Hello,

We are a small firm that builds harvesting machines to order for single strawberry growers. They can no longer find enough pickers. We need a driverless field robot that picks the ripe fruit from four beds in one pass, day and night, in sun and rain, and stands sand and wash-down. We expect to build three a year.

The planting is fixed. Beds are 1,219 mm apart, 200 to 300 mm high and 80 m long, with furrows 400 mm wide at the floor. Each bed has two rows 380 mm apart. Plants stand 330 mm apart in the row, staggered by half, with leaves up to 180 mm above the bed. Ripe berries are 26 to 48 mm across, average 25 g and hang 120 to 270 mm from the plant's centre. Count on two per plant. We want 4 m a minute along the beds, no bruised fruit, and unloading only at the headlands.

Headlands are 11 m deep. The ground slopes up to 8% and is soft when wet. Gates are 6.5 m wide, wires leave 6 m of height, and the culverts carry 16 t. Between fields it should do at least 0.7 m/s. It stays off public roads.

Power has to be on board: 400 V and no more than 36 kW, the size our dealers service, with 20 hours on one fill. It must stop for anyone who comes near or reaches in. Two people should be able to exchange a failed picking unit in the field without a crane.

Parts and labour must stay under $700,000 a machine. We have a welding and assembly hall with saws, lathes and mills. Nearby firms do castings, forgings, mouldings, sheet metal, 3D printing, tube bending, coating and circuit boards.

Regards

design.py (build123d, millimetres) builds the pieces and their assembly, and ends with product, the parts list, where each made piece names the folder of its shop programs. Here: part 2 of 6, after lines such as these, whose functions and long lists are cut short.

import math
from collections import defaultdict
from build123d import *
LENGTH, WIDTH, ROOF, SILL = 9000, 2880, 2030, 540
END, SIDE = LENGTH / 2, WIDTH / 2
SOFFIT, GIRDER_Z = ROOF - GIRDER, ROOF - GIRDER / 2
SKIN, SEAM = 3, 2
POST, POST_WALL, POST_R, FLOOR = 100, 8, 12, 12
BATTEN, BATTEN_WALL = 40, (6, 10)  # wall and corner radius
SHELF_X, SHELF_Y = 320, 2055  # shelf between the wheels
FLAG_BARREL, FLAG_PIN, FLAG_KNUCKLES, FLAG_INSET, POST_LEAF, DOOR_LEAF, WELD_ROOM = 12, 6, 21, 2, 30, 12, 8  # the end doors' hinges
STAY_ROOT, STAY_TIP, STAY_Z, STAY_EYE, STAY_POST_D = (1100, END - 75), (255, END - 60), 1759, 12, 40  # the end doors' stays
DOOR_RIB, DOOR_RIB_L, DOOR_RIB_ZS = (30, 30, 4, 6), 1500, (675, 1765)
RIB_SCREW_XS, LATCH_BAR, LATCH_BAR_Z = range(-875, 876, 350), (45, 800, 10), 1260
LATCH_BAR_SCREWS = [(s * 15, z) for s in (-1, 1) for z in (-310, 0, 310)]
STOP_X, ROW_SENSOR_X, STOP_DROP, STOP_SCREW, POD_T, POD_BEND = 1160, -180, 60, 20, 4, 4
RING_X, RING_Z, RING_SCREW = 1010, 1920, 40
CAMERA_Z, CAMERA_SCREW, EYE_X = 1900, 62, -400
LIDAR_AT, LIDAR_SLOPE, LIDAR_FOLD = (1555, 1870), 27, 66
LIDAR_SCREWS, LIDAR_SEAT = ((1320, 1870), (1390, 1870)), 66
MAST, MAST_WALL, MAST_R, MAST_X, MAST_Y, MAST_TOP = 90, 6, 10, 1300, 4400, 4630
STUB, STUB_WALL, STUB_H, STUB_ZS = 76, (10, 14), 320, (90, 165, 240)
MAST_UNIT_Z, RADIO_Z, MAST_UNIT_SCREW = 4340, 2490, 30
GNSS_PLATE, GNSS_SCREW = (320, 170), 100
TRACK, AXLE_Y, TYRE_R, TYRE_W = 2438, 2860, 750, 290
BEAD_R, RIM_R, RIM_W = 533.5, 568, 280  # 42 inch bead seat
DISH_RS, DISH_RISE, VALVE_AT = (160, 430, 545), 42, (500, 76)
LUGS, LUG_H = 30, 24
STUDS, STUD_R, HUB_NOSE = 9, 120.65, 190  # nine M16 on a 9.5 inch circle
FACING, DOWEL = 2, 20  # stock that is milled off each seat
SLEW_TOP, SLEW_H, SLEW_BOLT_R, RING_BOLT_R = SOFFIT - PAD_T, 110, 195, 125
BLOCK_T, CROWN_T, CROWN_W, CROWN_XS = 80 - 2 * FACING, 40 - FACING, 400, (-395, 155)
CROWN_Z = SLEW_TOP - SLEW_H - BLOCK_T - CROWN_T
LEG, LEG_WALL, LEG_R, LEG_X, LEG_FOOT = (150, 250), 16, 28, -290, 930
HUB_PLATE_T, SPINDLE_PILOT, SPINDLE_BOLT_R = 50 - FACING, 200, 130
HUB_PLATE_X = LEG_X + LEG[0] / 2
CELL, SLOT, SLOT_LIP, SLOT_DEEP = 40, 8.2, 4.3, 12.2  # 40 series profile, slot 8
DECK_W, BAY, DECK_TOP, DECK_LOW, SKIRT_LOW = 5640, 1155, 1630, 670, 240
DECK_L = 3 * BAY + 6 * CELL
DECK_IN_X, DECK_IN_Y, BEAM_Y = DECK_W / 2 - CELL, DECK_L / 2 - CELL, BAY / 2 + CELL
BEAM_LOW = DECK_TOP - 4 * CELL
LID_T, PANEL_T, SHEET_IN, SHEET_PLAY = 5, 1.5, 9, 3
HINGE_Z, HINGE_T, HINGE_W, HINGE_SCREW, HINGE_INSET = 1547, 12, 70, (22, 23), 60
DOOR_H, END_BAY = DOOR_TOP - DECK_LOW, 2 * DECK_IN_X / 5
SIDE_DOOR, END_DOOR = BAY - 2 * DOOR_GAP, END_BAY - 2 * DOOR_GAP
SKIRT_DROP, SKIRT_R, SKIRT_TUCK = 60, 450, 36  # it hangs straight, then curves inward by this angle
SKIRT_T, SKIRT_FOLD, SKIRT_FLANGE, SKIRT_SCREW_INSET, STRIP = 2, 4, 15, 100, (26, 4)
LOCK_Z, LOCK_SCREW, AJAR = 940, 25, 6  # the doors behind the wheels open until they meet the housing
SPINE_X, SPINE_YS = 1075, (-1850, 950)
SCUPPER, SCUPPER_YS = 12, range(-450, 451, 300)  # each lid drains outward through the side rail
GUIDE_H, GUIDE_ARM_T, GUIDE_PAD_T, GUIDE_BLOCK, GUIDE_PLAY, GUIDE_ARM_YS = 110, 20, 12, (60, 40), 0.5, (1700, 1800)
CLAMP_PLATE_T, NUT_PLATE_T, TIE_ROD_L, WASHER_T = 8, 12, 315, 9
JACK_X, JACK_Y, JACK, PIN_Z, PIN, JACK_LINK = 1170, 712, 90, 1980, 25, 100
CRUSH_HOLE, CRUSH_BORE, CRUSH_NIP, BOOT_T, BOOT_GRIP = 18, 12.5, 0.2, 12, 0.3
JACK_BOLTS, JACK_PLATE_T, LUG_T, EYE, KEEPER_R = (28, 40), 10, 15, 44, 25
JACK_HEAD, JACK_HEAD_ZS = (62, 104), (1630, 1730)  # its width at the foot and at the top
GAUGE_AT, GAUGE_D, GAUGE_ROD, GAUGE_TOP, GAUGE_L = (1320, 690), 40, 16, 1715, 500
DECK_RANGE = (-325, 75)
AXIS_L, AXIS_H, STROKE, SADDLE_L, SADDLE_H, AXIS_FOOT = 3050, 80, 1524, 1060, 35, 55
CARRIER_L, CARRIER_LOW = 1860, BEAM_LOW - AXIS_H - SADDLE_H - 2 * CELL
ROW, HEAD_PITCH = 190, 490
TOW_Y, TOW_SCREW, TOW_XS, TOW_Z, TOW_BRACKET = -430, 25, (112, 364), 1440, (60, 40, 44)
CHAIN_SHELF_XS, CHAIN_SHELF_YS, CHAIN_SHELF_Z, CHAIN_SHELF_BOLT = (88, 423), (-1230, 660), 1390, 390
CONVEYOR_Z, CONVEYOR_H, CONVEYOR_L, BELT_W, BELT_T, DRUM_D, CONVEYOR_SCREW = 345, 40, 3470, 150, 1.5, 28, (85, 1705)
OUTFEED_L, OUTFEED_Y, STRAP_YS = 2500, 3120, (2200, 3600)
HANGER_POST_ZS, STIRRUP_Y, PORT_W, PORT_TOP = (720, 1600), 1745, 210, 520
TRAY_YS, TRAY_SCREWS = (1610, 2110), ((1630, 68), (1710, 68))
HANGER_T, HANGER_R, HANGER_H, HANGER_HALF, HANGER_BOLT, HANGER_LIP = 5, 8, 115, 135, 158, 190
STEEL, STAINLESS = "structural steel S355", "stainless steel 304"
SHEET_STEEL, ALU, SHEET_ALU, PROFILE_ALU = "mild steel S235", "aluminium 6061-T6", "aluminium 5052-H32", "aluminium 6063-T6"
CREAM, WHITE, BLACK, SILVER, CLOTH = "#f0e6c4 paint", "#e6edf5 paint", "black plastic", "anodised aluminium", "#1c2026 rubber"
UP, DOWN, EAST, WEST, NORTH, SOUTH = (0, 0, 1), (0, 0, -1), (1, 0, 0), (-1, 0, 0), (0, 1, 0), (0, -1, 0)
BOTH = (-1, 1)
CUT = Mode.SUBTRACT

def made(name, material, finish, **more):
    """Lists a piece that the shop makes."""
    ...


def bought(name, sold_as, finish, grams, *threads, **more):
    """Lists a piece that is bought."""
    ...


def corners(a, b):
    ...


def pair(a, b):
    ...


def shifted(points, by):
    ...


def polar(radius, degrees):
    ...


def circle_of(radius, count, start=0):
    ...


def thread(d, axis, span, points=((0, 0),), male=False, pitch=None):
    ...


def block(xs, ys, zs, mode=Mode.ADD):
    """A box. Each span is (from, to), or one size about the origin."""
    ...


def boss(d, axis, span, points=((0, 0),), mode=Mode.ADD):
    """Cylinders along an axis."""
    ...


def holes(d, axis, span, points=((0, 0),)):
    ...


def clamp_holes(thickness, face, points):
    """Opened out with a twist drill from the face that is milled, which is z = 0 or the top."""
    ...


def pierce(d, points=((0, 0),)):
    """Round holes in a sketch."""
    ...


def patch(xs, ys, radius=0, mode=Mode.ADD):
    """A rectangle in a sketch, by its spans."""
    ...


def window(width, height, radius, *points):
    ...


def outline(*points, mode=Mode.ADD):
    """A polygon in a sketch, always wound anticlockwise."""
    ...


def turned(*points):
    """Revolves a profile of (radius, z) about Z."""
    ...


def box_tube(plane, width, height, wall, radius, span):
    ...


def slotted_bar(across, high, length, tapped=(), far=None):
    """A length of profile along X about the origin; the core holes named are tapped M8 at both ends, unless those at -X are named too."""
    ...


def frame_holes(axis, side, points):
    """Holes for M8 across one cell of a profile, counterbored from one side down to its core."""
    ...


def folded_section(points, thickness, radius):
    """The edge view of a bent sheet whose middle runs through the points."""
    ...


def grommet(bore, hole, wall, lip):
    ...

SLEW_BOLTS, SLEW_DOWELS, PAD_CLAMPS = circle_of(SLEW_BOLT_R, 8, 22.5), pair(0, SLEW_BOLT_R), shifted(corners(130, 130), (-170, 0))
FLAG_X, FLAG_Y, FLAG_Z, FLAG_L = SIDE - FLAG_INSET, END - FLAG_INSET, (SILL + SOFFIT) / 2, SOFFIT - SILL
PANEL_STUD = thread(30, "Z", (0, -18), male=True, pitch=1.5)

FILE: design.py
@bought("Isolator", "battery isolator switch 24 V 250 A, IP67", "dark grey plastic", 200, PANEL_STUD)
def make_isolator():
    with BuildPart() as switch:
        turned((0, -18), (15, -18), (15, 0), (24, 0), (22, 14), (0, 14))
        block(44, 10, (14, 34))
    return switch.part


@bought("Bed sensor", "ultrasonic bed height sensor M30 24 V, right-angle head", "light grey plastic", 180, PANEL_STUD)
def make_bed_sensor():
    with BuildPart() as sensor:
        boss(30, "Z", (-18, 0))
        block(42, 42, (0, 40))
        boss(32, "Y", (-40, -21), [(0, 20)])
    return sensor.part


@made("Pod bracket", SHEET_STEEL, "black paint")
def make_pod_bracket():
    face = POST / 2 - POD_T / 2
    with BuildPart() as bracket:
        section = folded_section([(-15, -POD_T / 2), (face, -POD_T / 2), (face, -STOP_DROP - 28)], POD_T, POD_BEND)
        extrude(Plane.YZ * section, 32, both=True)
        holes(6.6, "Z", (-POD_T, 0), pair(STOP_SCREW, 0))
        holes(30.5, "Y", (0, POST), [(0, -STOP_DROP)])
    return bracket.part


LATCH, FLAG_HINGE = "lockable quarter-turn latch with T handle, 30 mm mount", "heavy weld-on continuous hinge, 3 mm leaves, 6 mm stainless pin, cut to 1290"
TONGUE_Z = -SKIN - BATTEN


@bought("Panel latch", LATCH, "zinc steel", 120, PANEL_STUD)
def make_panel_latch():
    with BuildPart() as latch:
        block(40, 84, (0, 3))
        fillet(latch.edges().filter_by(Axis.Z), 6)
        boss(30, "Z", (-18, 0))
        holes(14.1, "Z", (-18, 3))
    return latch.part


@bought("Latch handle", LATCH, "dark grey paint", 110, thread(6, "Z", (TONGUE_Z - 3.5, TONGUE_Z + 12)))
def make_latch_handle():
    with BuildPart() as handle:
        block(14, 76, (8, 18))
        boss(22, "Z", (3, 18))
        boss(14, "Z", (TONGUE_Z, 3))
        boss(20, "Z", (-21, -18))
        block(9, 9, (TONGUE_Z - 3.5, TONGUE_Z))
        holes(6, "Z", (TONGUE_Z - 3.5, TONGUE_Z + 12))
    return handle.part


@bought("Latch tongue", "tongue 52 mm for a quarter-turn latch", "zinc steel", 35)
def make_latch_tongue():
    with BuildPart() as tongue:  # it lies behind the seam post
        block((-10, 52), 20, (TONGUE_Z - 4, TONGUE_Z))
        block(9.1, 9.1, (TONGUE_Z - 4, TONGUE_Z), CUT)
    return tongue.part


# A hinge runs the whole height of its door, round the corner of the post. One leaf is welded along the post's side; the other is butt welded to the door
# and ground flush, so that the wall is one clean sheet. The open rear door's 81 kg and a wind of 20 m/s put 12 N/mm into its ends: 100 MPa in a leaf.
LEAF_FACES = (FLAG_INSET - SKIN, FLAG_INSET)


def flag(leaf, first):
    """A leaf with every second knuckle; the pin lies along Z."""
    pitch = FLAG_L / FLAG_KNUCKLES
    with BuildPart() as half:
        block(*leaf(-FLAG_BARREL / 2 - 0.5), FLAG_L)
        for low in (k * pitch - FLAG_L / 2 for k in range(first, FLAG_KNUCKLES, 2)):
            zs = (low + 0.05 * first, low + pitch - 0.05 * first)
            boss(FLAG_BARREL, "Z", zs)
            block(*leaf(0), zs)
    return half.part


@bought("Post flag", FLAG_HINGE, CREAM, 1480, material=SHEET_STEEL)
def make_post_flag():
    with BuildPart() as half:
        add(flag(lambda edge: (LEAF_FACES, (-POST_LEAF, edge)), 0))
        boss(FLAG_PIN - 0.1, "Z", (-FLAG_L / 2, FLAG_L / 2))
    return half.part


@bought("Door flag", FLAG_HINGE, CREAM, 590, material=SHEET_STEEL)
def make_door_flag():
    with BuildPart() as half:
        add(flag(lambda edge: ((-DOOR_LEAF, edge), LEAF_FACES), 1))
        holes(FLAG_PIN, "Z", (-FLAG_L / 2, FLAG_L / 2))
    return half.part


# The stay stops a door at 90 degrees and latches there, on an arm of 330 mm: a wind of 10 m/s puts 0.7 kN into it, and one of 20 m/s 2.7 kN.
STAY = "stainless telescopic door stay 25 x 845, 3 kN, with eyes, that latches when fully out"
STAY_L, STAY_TUBE, STAY_NECK, STAY_PISTON = math.dist(STAY_ROOT, STAY_TIP), 760, 45, 200
STAY_STROKE = math.dist(STAY_ROOT, (FLAG_X + STAY_TIP[1] - FLAG_Y, FLAG_Y + FLAG_X - STAY_TIP[0])) - STAY_L
STAY_BORE = (STAY_TUBE - 20 - STAY_STROKE - STAY_PISTON, STAY_TUBE - 20)


def stay_eye(x, neck):
    boss(26, "Z", (-STAY_EYE / 2, STAY_EYE / 2), [(x, 0)])
    block((x, x + neck), 18, STAY_EYE)
    holes(12.05, "Z", (-STAY_EYE, STAY_EYE), [(x, 0)])


@bought("Stay tube", STAY, "stainless steel", 1150)
def make_stay_tube():
    with BuildPart() as tube:
        stay_eye(0, STAY_NECK + 5)
        boss(25, "X", (STAY_NECK, STAY_TUBE))
        holes(20.1, "X", STAY_BORE)
        holes(16.1, "X", (STAY_BORE[1], STAY_TUBE))
    return tube.part


@bought("Stay rod", STAY, "stainless steel", 1400)
def make_stay_rod():
    with BuildPart() as rod:
        stay_eye(STAY_L, -STAY_NECK - 5)
        boss(16, "X", (STAY_BORE[0], STAY_L - STAY_NECK))
        boss(20, "X", (STAY_BORE[0], STAY_BORE[0] + STAY_PISTON))
    return rod.part


@made("Stay post", SHEET_STEEL, CREAM)
def make_stay_post():
    with BuildPart() as post:  # it hangs from the end beam
        boss(STAY_POST_D, "Z", (0, SOFFIT - STAY_Z))
        holes(10, "Z", (0, 20))
    return post.part


@made("Stay lug", SHEET_STEEL, CREAM)
def make_stay_lug():
    with BuildPart() as lug:  # on the back of a door's upper rib
        with BuildSketch() as face:
            patch(80, (-20, END - SKIN - DOOR_RIB[0] - STAY_TIP[1]))
            fillet(face.vertices().group_by(Axis.Y)[0], 20)
        extrude(amount=FLOOR)
        holes(10, "Z", (0, FLOOR))
    return lug.part


@made("Door rib", SHEET_STEEL, CREAM)
def make_door_rib():
    with BuildPart() as rib:
        box_tube(Plane.YZ, *DOOR_RIB, (-DOOR_RIB_L / 2, DOOR_RIB_L / 2))
    return rib.part


@made("Cabinet rib", SHEET_STEEL, CREAM)
def make_cabinet_rib():
    half = RIB_SCREW_XS[-1] + 25
    with BuildPart() as rib:
        box_tube(Plane.YZ, *DOOR_RIB, (-half, half))
        holes(5, "Y", (0, DOOR_RIB[0]), [(x, 0) for x in RIB_SCREW_XS])
    return rib.part


@made("Latch bar", SHEET_STEEL, CREAM)
def make_latch_bar():
    w, length, t = LATCH_BAR
    with BuildPart() as bar:  # it stiffens a door's edge between the latches
        block(w, length, (0, t))
        holes(6, "Z", (0, t), LATCH_BAR_SCREWS)
    return bar.part


LASHING_RING, RING_PIVOT = "bolt-on folding lashing ring 5 t", (-16, 22)


@bought("Ring bracket", LASHING_RING, CREAM, 850)
def make_ring_bracket():
    with BuildPart() as bracket:
        block(116, (-40, 20), (0, 10))
        block(40, (-38, 10), (10, 38))
        holes(18.4, "X", (-20, 20), [RING_PIVOT])
        holes(13.5, "Z", (0, 10), shifted(pair(RING_SCREW, 0), (0, 6)))
    return bracket.part


@bought("Lashing ring", LASHING_RING, CREAM, 800)
def make_lashing_ring():
    with BuildPart() as ring:
        with BuildLine() as path:
            FilletPolyline((0, 0), (50, 0), (50, -56), radius=28)
            ThreePointArc((50, -56), (0, -106), (-50, -56))
            FilletPolyline((-50, -56), (-50, 0), (0, 0), radius=28)
        with BuildSketch(Plane.YZ):
            Circle(9)
        sweep(path=path.wire())
    return ring.part


@bought("Lifting eye", "weld-on lifting eye 2 t", CREAM, 740, material=STEEL)
def make_lifting_eye():
    with BuildPart() as eye:
        turned((0, 0), (25, 0), (22, 16), (0, 16))
        with Locations((0, 0, 47)):
            Torus(35, 10, rotation=(90, 0, 90))
    return eye.part


@bought("End camera", "outdoor Ethernet turret camera 24 V 6 W", "white plastic", 900)
def make_end_camera():
    with BuildPart() as camera:
        with BuildSketch():
            SlotOverall(144, 124)
        extrude(amount=6)
        boss(110, "Z", (0, 70))
        with Locations((0, 0, 85)):
            Sphere(52)
        holes(36, "Z", (128, 140))  # lens
        holes(6.6, "Z", (0, 6), pair(CAMERA_SCREW, 0))
    return camera.part


# The bracket lies on the end face with y up; its shelf folds out about a sloping line through the origin.
LIDAR_T, LIDAR_BEND = 5, 8


def lidar_shelf(side):
    """The top face of the shelf: the origin where the bend ends, -Y along the shelf."""
    return Rot(0, 0, -side * LIDAR_SLOPE) * Pos(0, 0, LIDAR_T + LIDAR_BEND) * Rot(-LIDAR_FOLD, 0, 0) * Pos(0, 0, -LIDAR_BEND)


def lidar_bracket(side):
    slope, screws = Rot(0, 0, -side * LIDAR_SLOPE), [(side * (x - LIDAR_AT[0]), z - LIDAR_AT[1]) for x, z in LIDAR_SCREWS]
    ear = [tuple((slope * Pos(side * u, v)).position)[:2] for u, v in ((-50, 0), (50, 0), (50, 28), (-50, 28))]
    with BuildPart() as bracket:
        with BuildSketch():
            outline(*ear, (-side * 120, 22), (-side * 255, 22), (-side * 255, -22), (-side * 120, -22))
            pierce(6.6, screws)
        extrude(amount=LIDAR_T)
        with BuildSketch(Plane(slope * Plane.XZ.location)):
            patch(100, (0, LIDAR_T))
        revolve(axis=Axis((0, 0, LIDAR_T + LIDAR_BEND), (*polar(-1, -side * LIDAR_SLOPE), 0)), revolution_arc=LIDAR_FOLD)
        with BuildSketch(Plane(lidar_shelf(side))):
            patch(100, (-LIDAR_SEAT, 0))
            with Locations((0, -LIDAR_SEAT)):
                Circle(50)
            pierce(6.6, shifted(pair(25, 0), (0, -LIDAR_SEAT)))
        extrude(amount=-LIDAR_T)
    return bracket.part


@made("Left lidar bracket", SHEET_ALU, SILVER)
def make_left_lidar_bracket():
    return lidar_bracket(-1)


@made("Right lidar bracket", SHEET_ALU, SILVER)
def make_right_lidar_bracket():
    return lidar_bracket(1)


@bought("Lidar", "16-beam lidar 24 V 8 W", BLACK, 830, thread(6, "Z", (0, 12), pair(25, 0)))
def make_lidar():
    with BuildPart() as lidar:
        turned((0, 0), (52, 0), (52, 24), (50, 24), (50, 66), (52, 66), (52, 82), (46, 88), (0, 88))
        holes(6, "Z", (0, 12), pair(25, 0))
    return lidar.part


# ---- Masts ----
MAST_SCREWS = pair(0, MAST_UNIT_SCREW)
CAP_T, CAMERA_CAP_T = 5, 12


@made("Mast stub", STEEL, CREAM)
def make_mast_stub():
    with BuildPart() as stub:
        box_tube(Plane.XY, STUB, STUB, *STUB_WALL, (0, STUB_H))
        holes(10, "Y", (0, STUB), [(0, z) for z in STUB_ZS])
    return stub.part


MAST_FOOT = 10  # the post stands clear of the stub's weld


@made("Mast post", STEEL, CREAM)
def make_mast_post():
    with BuildPart() as post:
        box_tube(Plane.XY, MAST, MAST, MAST_WALL, MAST_R, (MAST_FOOT, MAST_TOP - ROOF))
        holes(12, "Y", (0, MAST), [(0, z) for z in STUB_ZS])
        for axis in "XY":
            holes(6, axis, (-MAST, MAST), shifted(MAST_SCREWS, (0, MAST_UNIT_Z - ROOF)))
        holes(6, "Y", (0, MAST), shifted(MAST_SCREWS, (0, RADIO_Z - ROOF)))
    return post.part


@made("Mast bar", STEEL, CREAM)
def make_mast_bar():
    with BuildPart() as bar:
        box_tube(Plane.YZ, MAST, MAST, MAST_WALL, MAST_R, (MAST / 2 - MAST_X, MAST_X - MAST / 2))
        holes(9, "Z", (-MAST, 0))  # vent
    return bar.part


def post_cap(thickness):
    with BuildPart() as cap:
        with BuildSketch():
            RectangleRounded(MAST - 3, MAST - 3, MAST_R - 1)
        extrude(amount=thickness)
    return cap.part


@made("Mast cap", SHEET_STEEL, CREAM)
def make_mast_cap():
    return post_cap(CAP_T)


@made("Camera cap", SHEET_STEEL, CREAM)
def make_camera_cap():
    with BuildPart() as cap:
        add(post_cap(CAMERA_CAP_T))
        holes(8, "Z", (0, CAMERA_CAP_T))
    return cap.part


@made("Antenna plate", SHEET_STEEL, CREAM)
def make_antenna_plate():
    with BuildPart() as plate:
        with BuildSketch():
            RectangleRounded(*GNSS_PLATE, 15)
        extrude(amount=10)
        holes(6, "Z", (0, 10), pair(GNSS_SCREW, 0))
    return plate.part


@bought("Satellite antenna", "RTK satellite antenna and receiver 24 V 4 W", "white plastic", 1100)
def make_satellite_antenna():
    with BuildPart() as antenna:
        boss(180, "Z", (4, 62))
        fillet(antenna.edges().sort_by(Axis.Z)[-1], 45)
        boss(220, "Z", (0, 4))
        holes(6.6, "Z", (0, 4), pair(GNSS_SCREW, 0))
    return antenna.part


def mast_foot(standoff):
    """The wall foot of a mast unit, with an arm out to its stalk; the post's face is y = 0."""
    block(40, (0, 4), (-45, 80))
    block(16, (4, standoff + 4), (56, 80))
    holes(6.6, "Y", (0, 4), MAST_SCREWS)


@bought("Stack light", "stack light 24 V 5 W with sounder and wall foot", "dark grey plastic", 500)
def make_stack_light():
    at = [(0, 30)]
    with BuildPart() as light:
        mast_foot(30)
        boss(42, "Z", (60, 270), at)
        for z in (100, 140, 180, 220):
            boss(50, "Z", (z, z + 30), at)
        boss(50, "Z", (260, 305), at)
    return light.part


@bought("Tube antenna", "omnidirectional data antenna with radio, passive PoE 24 V 8 W", "#c8ccd0 plastic", 2600)
def make_tube_antenna():
    with BuildPart() as antenna:
        mast_foot(80)
        boss(58, "Z", (60, 1060), [(0, 80)])
        block((12, 40), (50, 110), (-300, 90))  # radio
    return antenna.part


@bought("Dome antenna", "dome antenna of the radio stop, on a stalk", BLACK, 600)
def make_dome_antenna():
    at = [(0, 80)]
    with BuildPart() as antenna:
        boss(76, "Z", (560, 660), at)
        fillet(antenna.edges().sort_by(Axis.Z)[-1], 30)
        boss(12, "Z", (60, 560), at)
        mast_foot(80)
    return antenna.part


@bought("Whip antenna", "whip antenna for correction data", "stainless steel", 350)
def make_whip_antenna():
    at = [(0, 45)]
    with BuildPart() as antenna:
        mast_foot(45)
        boss(22, "Z", (60, 300), at)
        boss(9, "Z", (300, 800), at)
        for z in (470, 710):  # loading coils
            boss(16, "Z", (z, z + 45), at)
    return antenna.part


@bought("Mast camera", "ball camera 24 V 3 W on an M8 stud", BLACK, 250, thread(8, "Z", (0, -12), male=True))
def make_mast_camera():
    with BuildPart() as camera:
        turned((0, -12), (4, -12), (4, 0), (24, 0), (24, 10), (9, 14), (9, 40), (0, 40))
        with Locations((0, 0, 62)):
            Sphere(30)
    return camera.part


@bought("Cable tie", "cable tie 12 mm", BLACK, 7, material="PA6", flexible=True)
def make_cable_tie():
    with BuildPart() as tie:
        box_tube(Plane.XY, MAST + 2.8, MAST + 2.8, 1.4, 9.4, (-6, 6))
    return tie.part


@bought("Link radio", "disc radio, passive PoE 24 V 6 W, with wall foot", "white plastic", 400)
def make_link_radio():
    with BuildPart() as radio:
        boss(160, "Y", (20, 55), [(0, 125)])
        fillet(radio.edges().sort_by(Axis.Y)[-1], 20)
        mast_foot(20)
    return radio.part


# ---- Wheel corners ----
SLEW = "enclosed worm slewing drive 60:1 with braked 10:1 servo gearmotor 400 V 2.2 kW and absolute encoder"
HUB_DRIVE = "planetary wheel drive 200:1 with servo motor 400 V 6 kW, 60 N m brake, resolver, taper rollers and face seal"
WHEEL = "row-crop wheel 290/75 R42, tyre mounted"
RING_BOLTS, RING_DOWELS = circle_of(RING_BOLT_R, 8, 22.5), pair(0, RING_BOLT_R)
SPINDLE_BOLTS = circle_of(SPINDLE_BOLT_R, 8, 22.5)
WHEEL_STUDS = circle_of(STUD_R, STUDS)
# Eight screws beside the leg draw the crown up to the steering block, so that the block carries the leg's moment to the ring
CROWN_BOLTS = [(LEG_X + x, s * (LEG[1] / 2 + 37)) for x in range(-75, 61, 45) for s in BOTH]
CROWN_CLAMPS, HUB_CLAMPS = shifted(corners(140, 170), (-30, 0)), [(-148, 160), (148, 160), (0, -148), (0, 580)]


@bought("Slew housing", SLEW, "dark grey paint", 85000)
def make_slew_housing():
    worm = [(-255, -55)]
    with BuildPart() as housing:
        turned((70, 0), (214, 0), (214, -20), (176, -20), (176, -95), (150.1, -95), (150.1, -30), (70, -30))
        block((-260, -165), 110, (-95, -20))
        boss(98, "Y", (-150, 150), worm)
        boss(88, "Y", (150, 260), worm)  # gearbox
        block((-305, -205), (260, 470), (-105, -5))  # servo with brake
        boss(60, "Y", (-200, -150), worm)  # encoder
        holes(17.5, "Z", (-20, 0), SLEW_BOLTS)
        holes(DOWEL, "Z", (-20, 0), SLEW_DOWELS)
    return housing.part


@bought("Slew ring", SLEW, "dark grey paint", 38000, thread(16, "Z", (-SLEW_H, 40 - SLEW_H), RING_BOLTS))
def make_slew_ring():
    with BuildPart() as ring:
        turned((70, -30), (150, -30), (150, -SLEW_H), (70, -SLEW_H))
        holes(16, "Z", (-SLEW_H, 40 - SLEW_H), RING_BOLTS)
        holes(DOWEL, "Z", (-SLEW_H, 30 - SLEW_H), RING_DOWELS)
    return ring.part


@made("Steering block", STEEL, CREAM)
def make_steering_block():
    with BuildPart() as head:
        with BuildSketch():
            patch(CROWN_XS, CROWN_W - 10, 20)
            pierce(150)
            patch((LEG_X - 40, 0), 56, 25, CUT)  # cable way
            window(24, 10, 4, *[(CROWN_XS[1], y) for y in (-115, 0)])  # notches and tapped holes for the tracking gauge
        extrude(amount=BLOCK_T)
        holes(12, "X", (CROWN_XS[1] - 20, CROWN_XS[1]), [(y, 25) for y in (-28, 28)])
        holes(17.5, "Z", (0, BLOCK_T), RING_BOLTS)
        holes(16, "Z", (0, 40), CROWN_BOLTS)
        holes(DOWEL, "Z", (0, BLOCK_T), RING_DOWELS)
        for face in (0, BLOCK_T):
            clamp_holes(BLOCK_T, face, CROWN_CLAMPS)
    return head.part


@made("Leg crown", STEEL, CREAM)
def make_leg_crown():
    with BuildPart() as crown:
        with BuildSketch():
            patch((CROWN_XS[0] - 8, CROWN_XS[1] + 8), CROWN_W + 10, 20)
            pierce(60, [(LEG_X, 0)])  # cable way
        extrude(amount=CROWN_T)
        holes(17.5, "Z", (0, CROWN_T), RING_BOLTS + CROWN_BOLTS)
        holes(DOWEL, "Z", (0, CROWN_T), RING_DOWELS)
        clamp_holes(CROWN_T, CROWN_T, CROWN_CLAMPS)
    return crown.part


@made("Leg", STEEL, CREAM)
def make_leg():
    with BuildPart() as leg:
        box_tube(Plane.XY, *LEG, LEG_WALL, LEG_R, (0, CROWN_Z - LEG_FOOT))
    return leg.part


@made("Hub plate", STEEL, CREAM)
def make_hub_plate():
    with BuildPart() as plate:
        with BuildSketch():
            Circle(170)
            outline((-170, 0), (170, 0), (170, 180), (80, 620), (-80, 620), (-170, 180))
        extrude(amount=HUB_PLATE_T)
        holes(SPINDLE_PILOT, "Z", (0, HUB_PLATE_T))  # H7; it carries the wheel's load
        holes(17.5, "Z", (0, HUB_PLATE_T), SPINDLE_BOLTS)
        clamp_holes(HUB_PLATE_T, HUB_PLATE_T, HUB_CLAMPS)
    return plate.part


# Hub and wheel are drawn along Z, with the tyre's middle at z = 0.
SPINDLE_FACE, DISC_Z, DISC_T = HUB_PLATE_X + HUB_PLATE_T, 10, 12


@bought("Hub motor", HUB_DRIVE, "dark grey paint", 78000, thread(16, "Z", (SPINDLE_FACE, SPINDLE_FACE + 30), SPINDLE_BOLTS))
def make_hub_motor():
    face, pilot = SPINDLE_FACE, SPINDLE_PILOT / 2 - 0.03
    with BuildPart() as motor:
        turned((0, -570), (70, -570), (70, -510), (95, -510), (95, face - 25), (pilot, face - 25), (pilot, face), (152, face),
               (152, face + 35), (80, face + 35), (80, -30), (0, -30))
        holes(16, "Z", (face, face + 30), SPINDLE_BOLTS)
    return motor.part


@bought("Wheel hub", HUB_DRIVE, CREAM, 52000, thread(16, "Z", (DISC_Z, DISC_Z + 36), WHEEL_STUDS, male=True))
def make_wheel_hub():
    back, nose = SPINDLE_FACE + 35.1, HUB_NOSE / 2
    with BuildPart() as hub:
        turned((0, -29.9), (80.05, -29.9), (80.05, back), (125, back), (125, -15), (145, -15), (145, DISC_Z), (nose, DISC_Z),
               (nose, 140), (nose - 8, 150), (45, 150), (42, 172), (20, 172), (20, 166), (0, 166))
        boss(16, "Z", (DISC_Z, DISC_Z + 36), WHEEL_STUDS)
        boss(14, "Z", (150, 158), circle_of(70, 8))  # cover screws
    return hub.part


@bought("Rim", WHEEL, "#f2f5f8 paint", 135000, material=SHEET_STEEL)
def make_rim():
    half, top, bore, (foot, middle, lip) = RIM_W / 2, DISC_Z + DISC_T, HUB_NOSE / 2 + 0.25, DISH_RS
    seat = [(BEAD_R - 25, 60), (BEAD_R, 80), (BEAD_R, half - 14), (RIM_R, half - 14), (RIM_R, half)]
    well = [(RIM_R - 10, -half), (RIM_R - 16, 7 - half), (BEAD_R - 10, 7 - half), (BEAD_R - 10, -84), (BEAD_R - 33, -64),
            (BEAD_R - 33, 64), (BEAD_R - 10, 84), (BEAD_R - 10, half - 28)]
    with BuildPart() as rim:
        with BuildSketch(Plane.XZ):
            with BuildLine():  # one smooth dish from the lip to the hub
                Polyline((lip, half), *reversed(seat), *[(r, -z) for r, z in seat], *well)
                ThreePointArc(well[-1], (middle, DISC_Z + DISH_RISE), (foot, DISC_Z))
                Polyline((foot, DISC_Z), (bore, DISC_Z), (bore, top), (foot, top))
                ThreePointArc((foot, top), (middle, top + DISH_RISE), (lip, half))
            make_face()
        revolve(axis=Axis.Z)
        boss(14, "Z", (half - 42, half - 2), [polar(*VALVE_AT)])
        holes(17.5, "Z", (DISC_Z, top), WHEEL_STUDS)
    return rim.part


@bought("Tyre", WHEEL, "#35332f rubber", 85000, material="rubber NR")
def make_tyre():
    bead, half, crown = RIM_W / 2 - 14, TYRE_W / 2, TYRE_R - LUG_H
    with BuildPart() as lug:
        with BuildSketch(Plane.YZ.offset(crown - 45)):
            outline((-16, -8), (16, -8), (96, half - 14), (58, half - 14))
        extrude(amount=LUG_H + 45)
        Cylinder(TYRE_R, TYRE_W, rotation=(0, 0, 180), mode=Mode.INTERSECT)
    with BuildPart() as tyre:
        with BuildSketch(Plane.XZ):
            with BuildLine():
                for s in BOTH:
                    Polyline((RIM_R, s * bead), (BEAD_R, s * bead), (BEAD_R, s * (bead - 25)), (640, s * (half - 25)), (crown - 45, s * 95), (crown - 40, 0))
                    ThreePointArc((RIM_R, s * bead), (635, s * half), (crown - 16, s * bead))
                ThreePointArc((crown - 16, bead), (crown, 0), (crown - 16, -bead))
            make_face()
        revolve(axis=Axis.Z)
        bars = (lug.part, lug.part.mirror(Plane.XY))
        add([bars[k % 2].rotate(Axis.Z, 180 * k / LUGS) for k in range(2 * LUGS)])
    return tyre.part


# ---- Deck frame: each profile lies along its own X ----
# Lengths over 3 m are painted or keep their mill finish, as the anodising tank is shorter
HALF = CELL / 2
RAIL_OUT_X, RAIL_OUT_Y = DECK_IN_X + HALF, DECK_IN_Y + HALF
BEAM_CORES = [(-HALF, 3 * HALF), (HALF, HALF), (-HALF, -HALF), (HALF, -3 * HALF)]  # two for the rail, two for the post
SIDE_DOOR_YS = [k * 2 * BEAM_Y for k in (-1, 0, 1)]
END_DOOR_XS = [k * END_BAY for k in range(-2, 3)]
SPINE_BOLTS = [p for s in BOTH for p in shifted(corners(HALF, HALF), (s * BEAM_Y, 0))]
TIE_BOLT_YS = [s * y for s in BOTH for y in (BEAM_Y + HALF, RAIL_OUT_Y)]
SIDE_RAIL_BOLTS = [p for s in BOTH for p in shifted(BEAM_CORES[:2], (s * BEAM_Y, -CELL))]
GUIDE_ARM_BOLTS = [(y, s * CELL) for y in GUIDE_ARM_YS for s in BOTH]
SADDLE_BOLTS = [(s * HALF, k * HEAD_PITCH) for s in BOTH for k in (-1, 0, 1)]

AXIS_BOLTS = [p for s in BOTH for p in shifted(pair(AXIS_FOOT, HALF), (0, s * BEAM_Y))]


def hinge_places(width):
    return [s * (width / 2 - HINGE_INSET) for s in BOTH]


def hinge_screws(width):
    return [x + s * HINGE_SCREW[0] for x in hinge_places(width) for s in BOTH]


@made("Deck beam", PROFILE_ALU, "aluminium")
def make_deck_beam():
    with BuildPart() as beam:
        slotted_bar(2, 4, 2 * DECK_IN_X, BEAM_CORES, [(-y, z) for y, z in BEAM_CORES])
        holes(9, "Z", (-2 * CELL, 2 * CELL), [p for s in BOTH for p in shifted(corners(HALF, HALF), (s * SPINE_X, 0))])
    return beam.part


@made("Side rail", PROFILE_ALU, "aluminium")
def make_side_rail():
    with BuildPart() as rail:
        slotted_bar(1, 2, 2 * DECK_IN_Y, [(0, HALF)], [(0, -HALF)])
        frame_holes("Y", -1, SIDE_RAIL_BOLTS)
        holes(SCUPPER, "Y", (-HALF, HALF), [(y + u, HALF) for y in SIDE_DOOR_YS for u in SCUPPER_YS])
        holes(6, "Y", (-HALF, HALF), [(y + u, -HALF) for y in SIDE_DOOR_YS for u in hinge_screws(SIDE_DOOR)])
    return rail.part


@made("End rail", PROFILE_ALU, "aluminium")
def make_end_rail():
    with BuildPart() as rail:
        slotted_bar(1, 2, 2 * DECK_IN_X, [(0, -HALF)], [(0, HALF)])
        holes(6, "Y", (-HALF, HALF), [(x + u, -HALF) for x in END_DOOR_XS for u in hinge_screws(END_DOOR)])
    return rail.part


CORNER_POST_L, SIDE_POST_L = DECK_TOP - DECK_LOW, DECK_TOP - 2 * CELL - DECK_LOW


@made("Corner post", PROFILE_ALU, SILVER)
def make_corner_post():
    with BuildPart() as post:
        slotted_bar(1, 1, CORNER_POST_L)
        frame_holes("Y", 1, [(CORNER_POST_L / 2 - HALF, 0)])
        frame_holes("Z", -1, [(CORNER_POST_L / 2 - 3 * HALF, 0)])
    return post.part


@made("Side post", PROFILE_ALU, SILVER)
def make_side_post():
    with BuildPart() as post:
        slotted_bar(2, 1, SIDE_POST_L)
        frame_holes("Z", -1, [(SIDE_POST_L / 2 + z, y) for y, z in BEAM_CORES[2:]])
        holes(6, "Z", (-HALF, HALF), shifted(corners(LOCK_SCREW, HALF), (LOCK_Z - DECK_LOW - SIDE_POST_L / 2, 0)))
    return post.part


@made("Spine", PROFILE_ALU, SILVER)
def make_spine():
    middle = sum(SPINE_YS) / 2
    with BuildPart() as spine:
        slotted_bar(2, 3, SPINE_YS[1] - SPINE_YS[0])
        holes(9, "Z", (-3 * HALF, 3 * HALF), shifted(SPINE_BOLTS, (-middle, 0)))
        holes(CRUSH_HOLE, "Y", (-CELL, CELL), [p for s in BOTH for p in shifted(corners(*JACK_BOLTS), (s * JACK_Y - middle, 0))])
        holes(12, "X", (SPINE_YS[1] - middle - 24, SPINE_YS[1] - middle), [(HALF, 0)])  # earth bolt
    return spine.part


def spine_plate(thickness, hole):
    """Two of these clamp a spine to a deck beam, with four tie rods right through both"""
    with BuildPart() as plate:
        with BuildSketch():
            RectangleRounded(2 * CELL - 2, 2 * CELL - 2, 6)
        extrude(amount=thickness)
        holes(hole, "Z", (0, thickness), corners(HALF, HALF))
    return plate.part


@made("Clamp plate", STAINLESS, "stainless steel")
def make_clamp_plate():
    return spine_plate(CLAMP_PLATE_T, 9)


@made("Nut plate", STAINLESS, "stainless steel")
def make_nut_plate():
    return spine_plate(NUT_PLATE_T, 8)


@made("Tie beam", PROFILE_ALU, "black paint")
def make_tie_beam():
    with BuildPart() as beam:  # carries the end walls and the conveyors
        slotted_bar(1, 3, DECK_L)
        holes(9, "Z", (-3 * HALF, 3 * HALF), [(y, 0) for y in TIE_BOLT_YS])
        holes(9, "Y", (-HALF, HALF), [(s * y, z) for y, z in GUIDE_ARM_BOLTS for s in BOTH])
    return beam.part


def glazing(width, height):
    """A sheet for a clear opening: it reaches into the slots all round, and its corners are notched."""
    Rectangle(width + 2 * SHEET_IN, height - 2 * SHEET_PLAY)
    Rectangle(width - 2 * SHEET_PLAY, height + 2 * SHEET_IN)


CONDUIT_X, CONDUIT_Y, JACK_FACE = 1315, 800, SPINE_X + CELL - JACK_X


@made("Middle lid", SHEET_ALU, WHITE)
def make_middle_lid():
    with BuildPart() as lid:
        with BuildSketch():
            patch((0, DECK_IN_X + SHEET_IN), BAY - 2 * SHEET_PLAY)
            patch((0, DECK_IN_X - SHEET_PLAY), BAY + 2 * SHEET_IN)
        extrude(amount=LID_T / 2, both=True)
    return lid.part


@made("Outer lid", SHEET_ALU, WHITE)
def make_outer_lid():
    jack_y = JACK_Y - 2 * BEAM_Y
    with BuildPart() as lid:
        add(make_middle_lid())
        with BuildSketch():
            with Locations((JACK_X, jack_y)):  # the jack's boot closes this window
                patch((JACK_FACE - 2, JACK_HEAD[1] / 2 + 2), JACK + 4, 2)
        extrude(amount=LID_T, both=True, mode=CUT)
        for d, at in ((70, (CONDUIT_X, CONDUIT_Y)), (30.5, GAUGE_AT)):
            holes(d, "Z", (-LID_T, LID_T), shifted([at], (0, -2 * BEAM_Y)))
    return lid.part


@made("Jack boot", "rubber EPDM", "black rubber")
def make_jack_boot():
    with BuildPart() as boot:  # it grips the jack all round and is bedded on the lid
        with BuildSketch():
            patch((JACK_FACE - 15, JACK_HEAD[1] / 2 + 15), JACK + 18, 6)
            patch((JACK_FACE + BOOT_GRIP, JACK / 2 - BOOT_GRIP), JACK - 2 * BOOT_GRIP, mode=CUT)
        extrude(amount=BOOT_T)
    return boot.part


@bought("Lid grommet", "membrane grommet for a 70 mm hole, with a 25 mm upstand", "black rubber", 40, material="rubber EPDM")
def make_lid_grommet():
    with BuildPart() as ring:  # it stands higher than the frame; the membrane that closes round the leads is left out
        add(grommet(62, 70, LID_T, 2))
        turned((31, LID_T), (35, LID_T), (34, LID_T + 25), (31, LID_T + 25))
    return ring.part


# ---- Doors and skirts ----
def skirt_screws(width):
    return [(0, 0), *pair(width / 2 - SKIRT_SCREW_INSET, 0)]


def door_rail(width, sill=False):
    with BuildPart() as rail:
        slotted_bar(1, 1, width)
        frame_holes("Z", -1 if sill else 1, pair(width / 2 - HALF, 0))
        holes(6, "Z" if sill else "Y", (-HALF, HALF), skirt_screws(width) if sill else [(u, 0) for u in hinge_screws(width)])
    return rail.part


def door_panel(width):
    with BuildPart() as panel:
        with BuildSketch():
            glazing(width - 2 * CELL, DOOR_H - 2 * CELL)
        extrude(amount=PANEL_T / 2, both=True)
    return panel.part


# A skirt's flange lies under the sill, whose middle is y = 0. Its face hangs flush with the door's and tucks inward; the cloth's creases are left out
SKIRT_TAIL = (DECK_LOW - SKIRT_LOW - SKIRT_DROP - polar(SKIRT_R, SKIRT_TUCK)[1]) / polar(1, SKIRT_TUCK)[0]
SKIRTS = {"Side skirt": (SIDE_DOOR, 2 * BEAM_Y), "End skirt": (END_DOOR, END_BAY)}  # the door's width, and the skirt's with its seam
SKIRT_CORNERS = {"Side skirt": BEAM_Y, "End skirt": END_BAY / 2 + CELL}
PORTS = {"Port skirt": PORT_W, "Tray skirt": PORT_W + TRACK - 2 * END_BAY}  # the buckets of the three inner furrows leave through these


def skirt_ends(kind, corner):
    return [s * ((SKIRT_CORNERS[kind] if s == corner else SKIRTS[kind][1] / 2) - SEAM / 2) for s in BOTH]


def skirt(kind, corner=0, port=0):
    """At a corner of the deck it is mitred."""
    xs, bend = skirt_ends(kind, corner), SKIRT_FOLD + SKIRT_T
    with BuildLine(Plane.YZ.offset(xs[0])) as section:
        FilletPolyline((-SKIRT_FLANGE, 0), (HALF, 0), (HALF, -SKIRT_DROP), radius=bend)
        CenterArc((HALF - SKIRT_R, -SKIRT_DROP), SKIRT_R, 0, -SKIRT_TUCK)
        PolarLine(shifted([polar(SKIRT_R, -SKIRT_TUCK)], (HALF - SKIRT_R, -SKIRT_DROP))[0], SKIRT_TAIL, -90 - SKIRT_TUCK)
    face = Shell.extrude(section.wire(), (xs[1] - xs[0], 0, 0))
    if corner:
        face -= Pos(xs[corner > 0], HALF) * Rot(0, 0, 90 - 135 * corner) * Box(DECK_LOW, DECK_L, DECK_L, align=(Align.MIN, Align.CENTER, Align.CENTER))
    if port:
        face -= Solid.make_box(port, DECK_L, DECK_LOW, Plane((-port / 2, -DECK_L / 2, PORT_TOP - 2 * DECK_LOW)))
    with BuildPart() as sheet:
        add(Solid.thicken(Shell(face.faces()), -SKIRT_T * face.faces().sort_by(Axis.Z)[-1].normal_at().Z))
        holes(6.6, "Z", (-SKIRT_T, 0), skirt_screws(SKIRTS[kind][0]))
    return sheet.part


def clamp_strip(width):
    with BuildPart() as strip:
        block(width - 20, STRIP[0], (0, STRIP[1]))
        holes(6.6, "Z", (0, STRIP[1]), skirt_screws(width))
    return strip.part


@made("Door stile", PROFILE_ALU, SILVER)
def make_door_stile():
    with BuildPart() as stile:
        slotted_bar(1, 1, DOOR_H - 2 * CELL, [(0, 0)])
        holes(6, "Y", (-HALF, HALF), shifted(pair(LOCK_SCREW, 0), (DECK_LOW + DOOR_H / 2 - LOCK_Z, 0)))
    return stile.part


@made("Side door rail", PROFILE_ALU, SILVER)
def make_side_door_rail():
    return door_rail(SIDE_DOOR)


@made("End door rail", PROFILE_ALU, SILVER)
def make_end_door_rail():
    return door_rail(END_DOOR)


@made("Side door sill", PROFILE_ALU, SILVER)
def make_side_door_sill():
    return door_rail(SIDE_DOOR, sill=True)


@made("End door sill", PROFILE_ALU, SILVER)
def make_end_door_sill():
    return door_rail(END_DOOR, sill=True)


@made("Side door panel", SHEET_ALU, WHITE)
def make_side_door_panel():
    return door_panel(SIDE_DOOR)


@made("End door panel", SHEET_ALU, WHITE)
def make_end_door_panel():
    return door_panel(END_DOOR)


@made("Side skirt", "rubber EPDM", CLOTH)
def make_side_skirt():
    return skirt("Side skirt")


@made("Left side skirt", "rubber EPDM", CLOTH)
def make_left_side_skirt():
    return skirt("Side skirt", 1)


@made("Right side skirt", "rubber EPDM", CLOTH)
def make_right_side_skirt():
    return skirt("Side skirt", -1)


@made("End skirt", "rubber EPDM", CLOTH)
def make_end_skirt():
    return skirt("End skirt")


@made("Left end skirt", "rubber EPDM", CLOTH)
def make_left_end_skirt():
    return skirt("End skirt", 1)


@made("Right end skirt", "rubber EPDM", CLOTH)
def make_right_end_skirt():
    return skirt("End skirt", -1)


@made("Port skirt", "rubber EPDM", CLOTH)
def make_port_skirt():
    return skirt("End skirt", port=PORTS["Port skirt"])


@made("Tray skirt", "rubber EPDM", CLOTH)
def make_tray_skirt():
    return skirt("End skirt", port=PORTS["Tray skirt"])


@made("Side skirt strip", ALU, SILVER)
def make_side_skirt_strip():
    return clamp_strip(SIDE_DOOR)


@made("End skirt strip", ALU, SILVER)
def make_end_skirt_strip():
    return clamp_strip(END_DOOR)


# A door weighs 14 kg and makes 65 N m when level, so its two hinges keep it wherever it is let go.
HINGE = "steel one-way torque hinge, free to lift and 40 N m against falling"


def hinge_leaf(side):
    """The pin lies along X, and the frame's face at y = -HINGE_T."""
    screws = [(s * HINGE_SCREW[0], side * HINGE_SCREW[1]) for s in BOTH]
    block(HINGE_W, (-HINGE_T, 0), (0, side * 40))
    holes(6.6, "Y", (-HINGE_T, 0), screws)
    holes(12, "Y", (-HINGE_T / 2, 0), screws)


@bought("Fixed leaf", HINGE, "black paint", 320)
def make_fixed_leaf():
    with BuildPart() as leaf:
        hinge_leaf(1)
        boss(22, "X", (-HINGE_W / 2, HINGE_W / 2))
        holes(22.6, "X", (-18.1, 18.1))
        boss(14, "X", (-19, 19))  # pin
    return leaf.part


@bought("Door leaf", HINGE, "black paint", 280)
def make_door_leaf():
    with BuildPart() as leaf:
        hinge_leaf(-1)
        for s in BOTH:
            holes(22.6, "X", (s * 18, s * HINGE_W / 2))
        boss(22, "X", (-18, 18))
        holes(14.1, "X", (-18, 18))
    return leaf.part


@made("Panel tie", ALU, "black anodised aluminium")
def make_panel_tie():
    with BuildPart() as tie:  # two hold the middle panel of each end
        with BuildSketch():
            RectangleRounded(HINGE_W, 2 * CELL, 6)
            pierce(6.6, corners(*HINGE_SCREW))
        extrude(amount=HINGE_T / 2)
    return tie.part


STRIKE_T, LOCK_T = 8, 28


@bought("Guard lock", "magnetic guard lock 24 V 500 N with coded sensor and two safety outputs", "#d8b820 plastic", 650)
def make_guard_lock():
    with BuildPart() as lock:  # it stands inside the frame beside a door, and reaches behind the door's stile
        block(36, 80, (0, LOCK_T))
        block((0, 64), 80, (STRIKE_T, LOCK_T))
        holes(6.6, "Z", (0, LOCK_T), pair(0, LOCK_SCREW))
        holes(12, "Z", (6, LOCK_T), pair(0, LOCK_SCREW))
    return lock.part


@bought("Lock strike", "coded armature plate for a magnetic guard lock", "zinc steel", 140)
def make_lock_strike():
    with BuildPart() as strike:
        block(34, 72, (0, STRIKE_T))
        holes(6.6, "Z", (0, STRIKE_T), pair(0, LOCK_SCREW))
        holes(12, "Z", (4, STRIKE_T), pair(0, LOCK_SCREW))
    return strike.part


# ---- Deck lift ----
# Each jack hangs on a link with two spherical bearings
# The deck has guides of its own on the four shelf posts: all locate it across the rows, and the front pair along them
SCREW_JACK = "guided screw jack actuator 10 kN, 400 mm stroke, 20:1, with braked servo motor 400 V 750 W, encoder and limit switches"
JACK_Z = DECK_TOP + 3 * HALF
RAM_FOOT, RAM_PISTON, RAM_EYE, JACK_LOW = -395, 60, 72, -475  # the jack ends above all that circles with a head


@bought("Jack body", SCREW_JACK, "black paint", 26000, thread(12, "X", (JACK_FACE, JACK_FACE + 24), corners(*JACK_BOLTS)))
def make_jack_body():
    levels = [z - JACK_Z for z in JACK_HEAD_ZS]
    with BuildPart() as jack:
        for width, z in zip(JACK_HEAD, levels):  # head
            with BuildSketch(Plane.XY.offset(z)):
                Rectangle(width, min(width, JACK))
        loft()
        block(JACK, JACK, (JACK_LOW, levels[0]))
        block((JACK_FACE, 0), JACK, (-100, levels[0]))
        block((JACK_FACE, JACK_FACE + 26), 2 * JACK_BOLTS[0] + 20, (-100, JACK_BOLTS[1] + 10))  # mounting pad
        block((-JACK / 2, 135), JACK, (JACK_LOW - 50, JACK_LOW))  # gear case
        boss(80, "Z", (JACK_LOW, JACK_LOW + 200), [(92, 0)])  # motor
        holes(56.1, "Z", (RAM_FOOT - DECK_RANGE[1], RAM_FOOT + RAM_PISTON - DECK_RANGE[0]))
        holes(50.1, "Z", (-100, 55))
        holes(12, "X", (JACK_FACE, JACK_FACE + 24), corners(*JACK_BOLTS))
    return jack.part


RAM_PIN = PIN_Z - JACK_LINK - JACK_Z


@bought("Jack ram", SCREW_JACK, "chrome", 9000, thread(8, "Y", (EYE / 2 + LUG_T, EYE / 2), [(-KEEPER_R, RAM_PIN)]))
def make_jack_ram():
    cheek, root = EYE / 2 + LUG_T, RAM_PIN - 55
    with BuildPart() as ram:
        turned((0, RAM_FOOT), (28, RAM_FOOT), (28, RAM_FOOT + RAM_PISTON), (25, RAM_FOOT + RAM_PISTON), (25, root), (0, root))
        block(RAM_EYE, 2 * cheek, (root, RAM_PIN))  # clevis
        boss(RAM_EYE, "Y", (-cheek, cheek), [(0, RAM_PIN)])
        block(RAM_EYE, EYE, (RAM_PIN - RAM_EYE / 2, RAM_PIN + RAM_EYE), CUT)
        holes(PIN, "Y", (-cheek, cheek), [(0, RAM_PIN)])
        holes(8, "Y", (EYE / 2, cheek), [(-KEEPER_R, RAM_PIN)])
    return ram.part


@bought("Jack link", "tie link 100 mm with two sealed spherical plain bearings GE 25, wide inner rings, 20 kN", "zinc steel", 1500)
def make_jack_link():
    eyes = [(0, 0), (0, -JACK_LINK)]
    with BuildPart() as link:  # its bearings are drawn as one with it
        block(32, 24, (-JACK_LINK, 0))
        boss(60, "Y", (-12, 12), eyes)
        boss(33, "Y", (0.05 - EYE / 2, EYE / 2 - 0.05), eyes)
        holes(PIN, "Y", (-EYE, EYE), eyes)
    return link.part


# A gauge beside each jack reads the deck's true height there. Its tube stands in the lid, and its rod clings to the girder by a magnet.
STROKE_GAUGE = "sealed linear position sensor 24 V, stroke 400, with M30 mount, and a pot magnet on a ball joint at the rod's end"
LID_TOP = DECK_TOP - HALF - SLOT / 2 + LID_T
GAUGE_SEAT, GAUGE_FOOT = LID_TOP - GAUGE_TOP, DECK_RANGE[1] - GAUGE_L + 20


@bought("Gauge tube", STROKE_GAUGE, SILVER, 650, thread(30, "Z", (GAUGE_SEAT, GAUGE_SEAT - 18), male=True, pitch=1.5))
def make_gauge_tube():
    r, bore, low = GAUGE_D / 2, GAUGE_ROD / 2 + 0.05, GAUGE_SEAT - 18
    with BuildPart() as tube:
        turned((0, -GAUGE_L), (14, -GAUGE_L), (14, low), (15, low), (15, GAUGE_SEAT), (r, GAUGE_SEAT), (r, 0), (bore, 0), (bore, 10 - GAUGE_L), (0, 10 - GAUGE_L))
    return tube.part


@bought("Gauge rod", STROKE_GAUGE, "stainless steel", 300)
def make_gauge_rod():
    r, top = GAUGE_ROD / 2, SOFFIT - GAUGE_TOP
    with BuildPart() as rod:
        turned((0, GAUGE_FOOT), (r, GAUGE_FOOT), (r, top - 10), (r + 5, top - 10), (r + 5, top), (0, top))
    return rod.part


@made("Jack plate", STEEL, "zinc steel")
def make_jack_plate():
    with BuildPart() as plate:  # it lies between the bolts' heads and the crush sleeves
        with BuildSketch():
            RectangleRounded(JACK, 112, 8)
            pierce(13, corners(*JACK_BOLTS))
        extrude(amount=JACK_PLATE_T)
    return plate.part


CRUSH_D, CRUSH_L = CRUSH_HOLE - 0.1, 2 * CELL - CRUSH_NIP


@made("Crush sleeve", "steel C45", "zinc steel")
def make_crush_sleeve():
    r, bore = CRUSH_D / 2, CRUSH_BORE / 2
    with BuildPart() as sleeve:  # the spine is nipped within its spring; the sleeve takes the rest of the bolt's 27 kN, at about 250 MPa
        turned((bore, 0), (r - 0.3, 0), (r, 0.3), (r, CRUSH_L - 0.3), (r - 0.3, CRUSH_L), (bore, CRUSH_L))
    return sleeve.part


# The guides are drawn about a shelf post's middle, with X along the row and Y upward.
GUIDE_PITCH = POST / 2 + GUIDE_PLAY + GUIDE_BLOCK[1] / 2
GUIDE_END, GUIDE_SCREWS = GUIDE_PITCH + GUIDE_BLOCK[1] / 2, corners(GUIDE_PITCH, CELL)


@made("Guide arm", ALU, "black anodised aluminium")
def make_guide_arm():
    with BuildPart() as arm:
        with BuildSketch():
            patch((GUIDE_ARM_YS[0] - 30 - SHELF_Y, GUIDE_END), GUIDE_H, 6)
        extrude(amount=GUIDE_ARM_T)
        holes(8, "Z", (0, GUIDE_ARM_T), GUIDE_SCREWS + shifted(GUIDE_ARM_BOLTS, (-SHELF_Y, 0)))
    return arm.part


@made("Guide pad", "acetal (POM)", BLACK)
def make_guide_pad():
    with BuildPart() as pad:
        with BuildSketch():
            RectangleRounded(2 * GUIDE_END, GUIDE_H, 6)
        extrude(amount=GUIDE_PAD_T)
        holes(9, "Z", (0, GUIDE_PAD_T), GUIDE_SCREWS)
    return pad.part


@made("Guide block", "acetal (POM)", BLACK)
def make_guide_block():
    high, wide = GUIDE_BLOCK
    with BuildPart() as jaw:
        block(wide, GUIDE_H, high)
        holes(9, "Z", (-high / 2, high / 2), pair(0, CELL))
    return jaw.part


PIN_FIT, PIN_L, PIN_HEAD = PIN - 0.06, EYE + 2 * LUG_T + 6, (70, 6)


@made("Jack pin", "stainless steel 303", "stainless steel")
def make_jack_pin():
    r = PIN_FIT / 2
    with BuildPart() as pin:
        turned((0, -PIN_HEAD[1]), (PIN_HEAD[0] / 2, -PIN_HEAD[1]), (PIN_HEAD[0] / 2, 0), (r, 0), (r, PIN_L - 3), (r - 1.5, PIN_L), (0, PIN_L))
        holes(9, "Z", (-PIN_HEAD[1], 0), [(-KEEPER_R, 0)])
    return pin.part


# ---- Carriers ----
BELT_AXIS = "V-wheel belt actuator 3050 mm with braked servo motor 400 V 1 kW, 10:1 reducer and absolute encoder"
SADDLE_HALF, TOW_SCREWS, BRACKET_HOLES = 55, shifted(pair(TOW_SCREW, 0), (TOW_Y, 11)), pair(TOW_SCREW, 0)
CHAIN_SHELF_BOLTS = [(CHAIN_SHELF_BOLT, s * BEAM_Y + t * HALF) for s, t in corners(1, 1)]


@bought("Belt axis", BELT_AXIS, SILVER, 42000)
def make_belt_axis():
    end, drive = AXIS_L / 2, [(AXIS_L / 2 - 65, -55)]
    with BuildPart() as axis:
        block(AXIS_H, AXIS_L - 300, (-AXIS_H, 0))
        for s in BOTH:
            for z in (-24, -48):
                block((s * 35, s * 40), AXIS_L - 300, (z - 4, z + 4), CUT)  # slots
        block(30, AXIS_L - 300, (-AXIS_H - 8, -AXIS_H))
        block(56, AXIS_L - 300, (-AXIS_H - 14, -AXIS_H - 8))  # track
        for s in BOTH:
            block(90, (s * (end - 150), s * end), (-110, 0))  # pulley housing
            boss(14, "Y", (s * (STROKE + SADDLE_L) / 2, s * (end - 150)), [(0, -102)])  # buffer
            block(2 * AXIS_FOOT + 24, (s * BEAM_Y - CELL, s * BEAM_Y + CELL), (-9, 0))  # foot
        boss(80, "X", (45, 135), drive)  # reducer
        block((135, 300), (end - 105, end - 25), (-95, -15))  # servo
        holes(9, "Z", (-9, 0), AXIS_BOLTS)
    return axis.part


@bought("Saddle", BELT_AXIS, "#8c9cb8 paint", 7500, thread(8, "Z", (0, 18), SADDLE_BOLTS),
        *[thread(6, "X", (s * SADDLE_HALF, s * (SADDLE_HALF - 14)), [(s * y, z) for y, z in TOW_SCREWS]) for s in BOTH])
def make_saddle():
    with BuildPart() as saddle:
        block(80, SADDLE_L, (0, 20))
        for s in BOTH:  # two wheel carriages
            block(2 * SADDLE_HALF, (s * (SADDLE_L / 2 - 200), s * SADDLE_L / 2), (0, SADDLE_H - 2))
        for s in BOTH:
            holes(6, "X", (s * SADDLE_HALF, s * (SADDLE_HALF - 14)), [(s * y, z) for y, z in TOW_SCREWS])
        block(56.2, SADDLE_L, (20.9, 27.1), CUT)
        block(32, SADDLE_L, (27, SADDLE_H), CUT)
        holes(8, "Z", (0, 18), SADDLE_BOLTS)
    return saddle.part


@made("Carrier beam", PROFILE_ALU, SILVER)
def make_carrier_beam():
    with BuildPart() as beam:
        slotted_bar(2, 2, CARRIER_L, pair(HALF, HALF))
        holes(9, "Z", (-CELL, CELL), [(y, x) for x, y in SADDLE_BOLTS])
    return beam.part


@made("Chain shelf", SHEET_ALU, "aluminium")
def make_chain_shelf():
    """The carrier's energy chain lies on it in a level loop"""
    t, (edge, wall), (start, end), top = HANGER_T, CHAIN_SHELF_XS, CHAIN_SHELF_YS, BEAM_LOW - CHAIN_SHELF_Z
    with BuildPart() as shelf:
        section = folded_section([(edge, -t / 2), (wall - t / 2, -t / 2), (wall - t / 2, top - t / 2), (CHAIN_SHELF_BOLT - 14, top - t / 2)], t, HANGER_R)
        extrude(Plane.XZ.offset(-start) * section, end - start, NORTH)
        holes(9, "Z", (top - t, top), CHAIN_SHELF_BOLTS)
        holes(15, "Z", (-t, 0), CHAIN_SHELF_BOLTS)  # for the driver
        holes(6.6, "Z", (-t, 0), shifted(BRACKET_HOLES, (TOW_XS[1], TOW_Y)))
    return shelf.part


@made("Tow arm", SHEET_ALU, SILVER)
def make_tow_arm():
    t, top = HANGER_T, TOW_Z - CARRIER_LOW - 2 * CELL
    with BuildPart() as arm:
        section = folded_section([(TOW_XS[0] + 36, t / 2), (SADDLE_HALF + t / 2, t / 2), (SADDLE_HALF + t / 2, -top)], t, HANGER_R)
        extrude(Plane.XZ.offset(-TOW_Y) * section, TOW_SCREW + 12, both=True)
        holes(6.6, "X", (SADDLE_HALF, SADDLE_HALF + t), shifted(TOW_SCREWS, (0, -top)))
        holes(6.6, "Z", (0, t), shifted(BRACKET_HOLES, (TOW_XS[0], TOW_Y)))
    return arm.part


@bought("Chain bracket", "end bracket with strain relief for a round energy chain of 40 mm", BLACK, 70, thread(6, "Z", (0, 14), BRACKET_HOLES))
def make_chain_bracket():
    w, d, h = TOW_BRACKET
    with BuildPart() as bracket:
        block(w, d, (0, h))
        holes(41, "Y", (-d, d), [(0, h / 2)])
        holes(6, "Z", (0, 14), BRACKET_HOLES)
    return bracket.part


# Sockets and ports by their place on the box's face; each side has a row for each of its two heads.
SOCKET_YS, SOCKET_ROW, SOCKET_L = (55, 77, 99, 121), 18, 12
POWER_IN, CONTROL_IN, VALVE_OUT = (-160, -14), (-160, 22), (160, 0)
PORT_YS, PORT_ROW, AIR_IN, VALVE_IN = (66, 88, 110), 7, (140, 0), (-140, 0)


def carrier_box(width, *sockets):
    with BuildPart() as box:
        block((0, CELL), width, 76)
        for d, points in sockets:
            boss(d, "X", (CELL, CELL + SOCKET_L), points)
        holes(9, "X", (0, CELL), corners(HALF, HALF))
    return box.part


@bought("Valve island", "valve island 24 V with bus node, M12 socket and twelve 5/2 valves", "#28508c plastic", 1900)
def make_valve_island():
    return carrier_box(310, (11, [p for y in PORT_YS for p in corners(y, PORT_ROW)]), (16, [AIR_IN, VALVE_IN]))


@bought("Junction box", "fused power and Ethernet distributor, IP67: M40 inlet 48 V 70 A, M23 inlet 24 V, seventeen M17 hybrid outlets 20 A", BLACK, 1800)
def make_junction_box():
    return carrier_box(370, (19, [p for y in SOCKET_YS for p in corners(y, SOCKET_ROW)] + [VALVE_OUT]), (40, [POWER_IN]), (24, [CONTROL_IN]))


# ---- Fruit store ----
# Five conveyors carry 35 buckets of 4 kg. The three inner rows serve four heads each and are full first, with 112 kg aboard: 25 minutes' picking.
# Each head counts what it puts in each. On the headland the belts bring the buckets to the rear: the outer rows to the wing doors, the middle row out
# under the housing, and the wheels' rows through the skirt onto trays. With the rear wheels turned across, these are lifted out through the wheel arches.
CONVEYOR = "belt conveyor 150 wide, cut to length, with side guides, end sensors and a worm gear motor 48 V 40 W"
CONVEYOR_HALF = BELT_W / 2 + 18
DRUM_Z, DRUM_INSET = CONVEYOR_H - BELT_T - DRUM_D / 2, DRUM_D / 2 + BELT_T
OUTFEED_SCREWS = [(s * CONVEYOR_SCREW[0], y - OUTFEED_Y) for s in BOTH for y in STRAP_YS]
BELT_MOTOR = (120, 35, 130)  # its top: from the belt's middle, from the front end, and up


def conveyor(length, screws):
    drum, side = length / 2 - DRUM_INSET, BELT_W / 2 + 2
    with BuildPart() as frame:
        for s in BOTH:
            block((s * side, s * CONVEYOR_HALF), length, (0, CONVEYOR_H + 45))
        block(2 * side, length - 80, (CONVEYOR_H - BELT_T - 3, CONVEYOR_H - BELT_T))  # slider bed
        boss(DRUM_D, "X", (-side, side), [(drum, DRUM_Z)])  # idler
        block((CONVEYOR_HALF, BELT_MOTOR[0] + 28), (-length / 2, 2 * BELT_MOTOR[1] - length / 2), (2, BELT_MOTOR[2]))
        holes(12.1, "X", (-side - 12, side + 50), [(-drum, DRUM_Z)])
        holes(6, "Z", (0, 14), screws)
    return frame.part


def belt(length):
    with BuildPart() as loop:
        with BuildSketch(Plane.YZ):
            with Locations((0, DRUM_Z)):
                SlotOverall(length, DRUM_D + 2 * BELT_T)
                SlotOverall(length - 2 * BELT_T, DRUM_D, mode=CUT)
        extrude(amount=BELT_W / 2, both=True)
    return loop.part


@bought("Conveyor", CONVEYOR, SILVER, 19000, thread(6, "Z", (0, 14), corners(*CONVEYOR_SCREW)),
        *[thread(6, "X", (s * CONVEYOR_HALF, s * (CONVEYOR_HALF - 14)), TRAY_SCREWS) for s in BOTH])
def make_conveyor():
    with BuildPart() as frame:
        add(conveyor(CONVEYOR_L, corners(*CONVEYOR_SCREW)))
        for s in BOTH:
            holes(6, "X", (s * CONVEYOR_HALF, s * (CONVEYOR_HALF - 14)), TRAY_SCREWS)
    return frame.part


@bought("Conveyor belt", CONVEYOR, "#2864b4 plastic", 1700)
def make_conveyor_belt():
    return belt(CONVEYOR_L)


@bought("Outfeed conveyor", CONVEYOR, SILVER, 14500, thread(6, "Z", (0, 14), OUTFEED_SCREWS))
def make_outfeed_conveyor():
    return conveyor(OUTFEED_L, OUTFEED_SCREWS)


@bought("Outfeed belt", CONVEYOR, "#2864b4 plastic", 1250)
def make_outfeed_belt():
    return belt(OUTFEED_L)


@bought("Conveyor drum", CONVEYOR, "stainless steel", 600)
def make_conveyor_drum():
    with BuildPart() as drum:
        boss(DRUM_D, "X", (-BELT_W / 2 - 1.9, BELT_W / 2 + 1.9))
        boss(12, "X", (-BELT_W / 2 - 13, BELT_W / 2 + 50))
    return drum.part


HANGER_POST_L = HANGER_POST_ZS[1] - HANGER_POST_ZS[0]
POST_BOLT_Z = DECK_TOP - 3 * HALF  # into the end rail
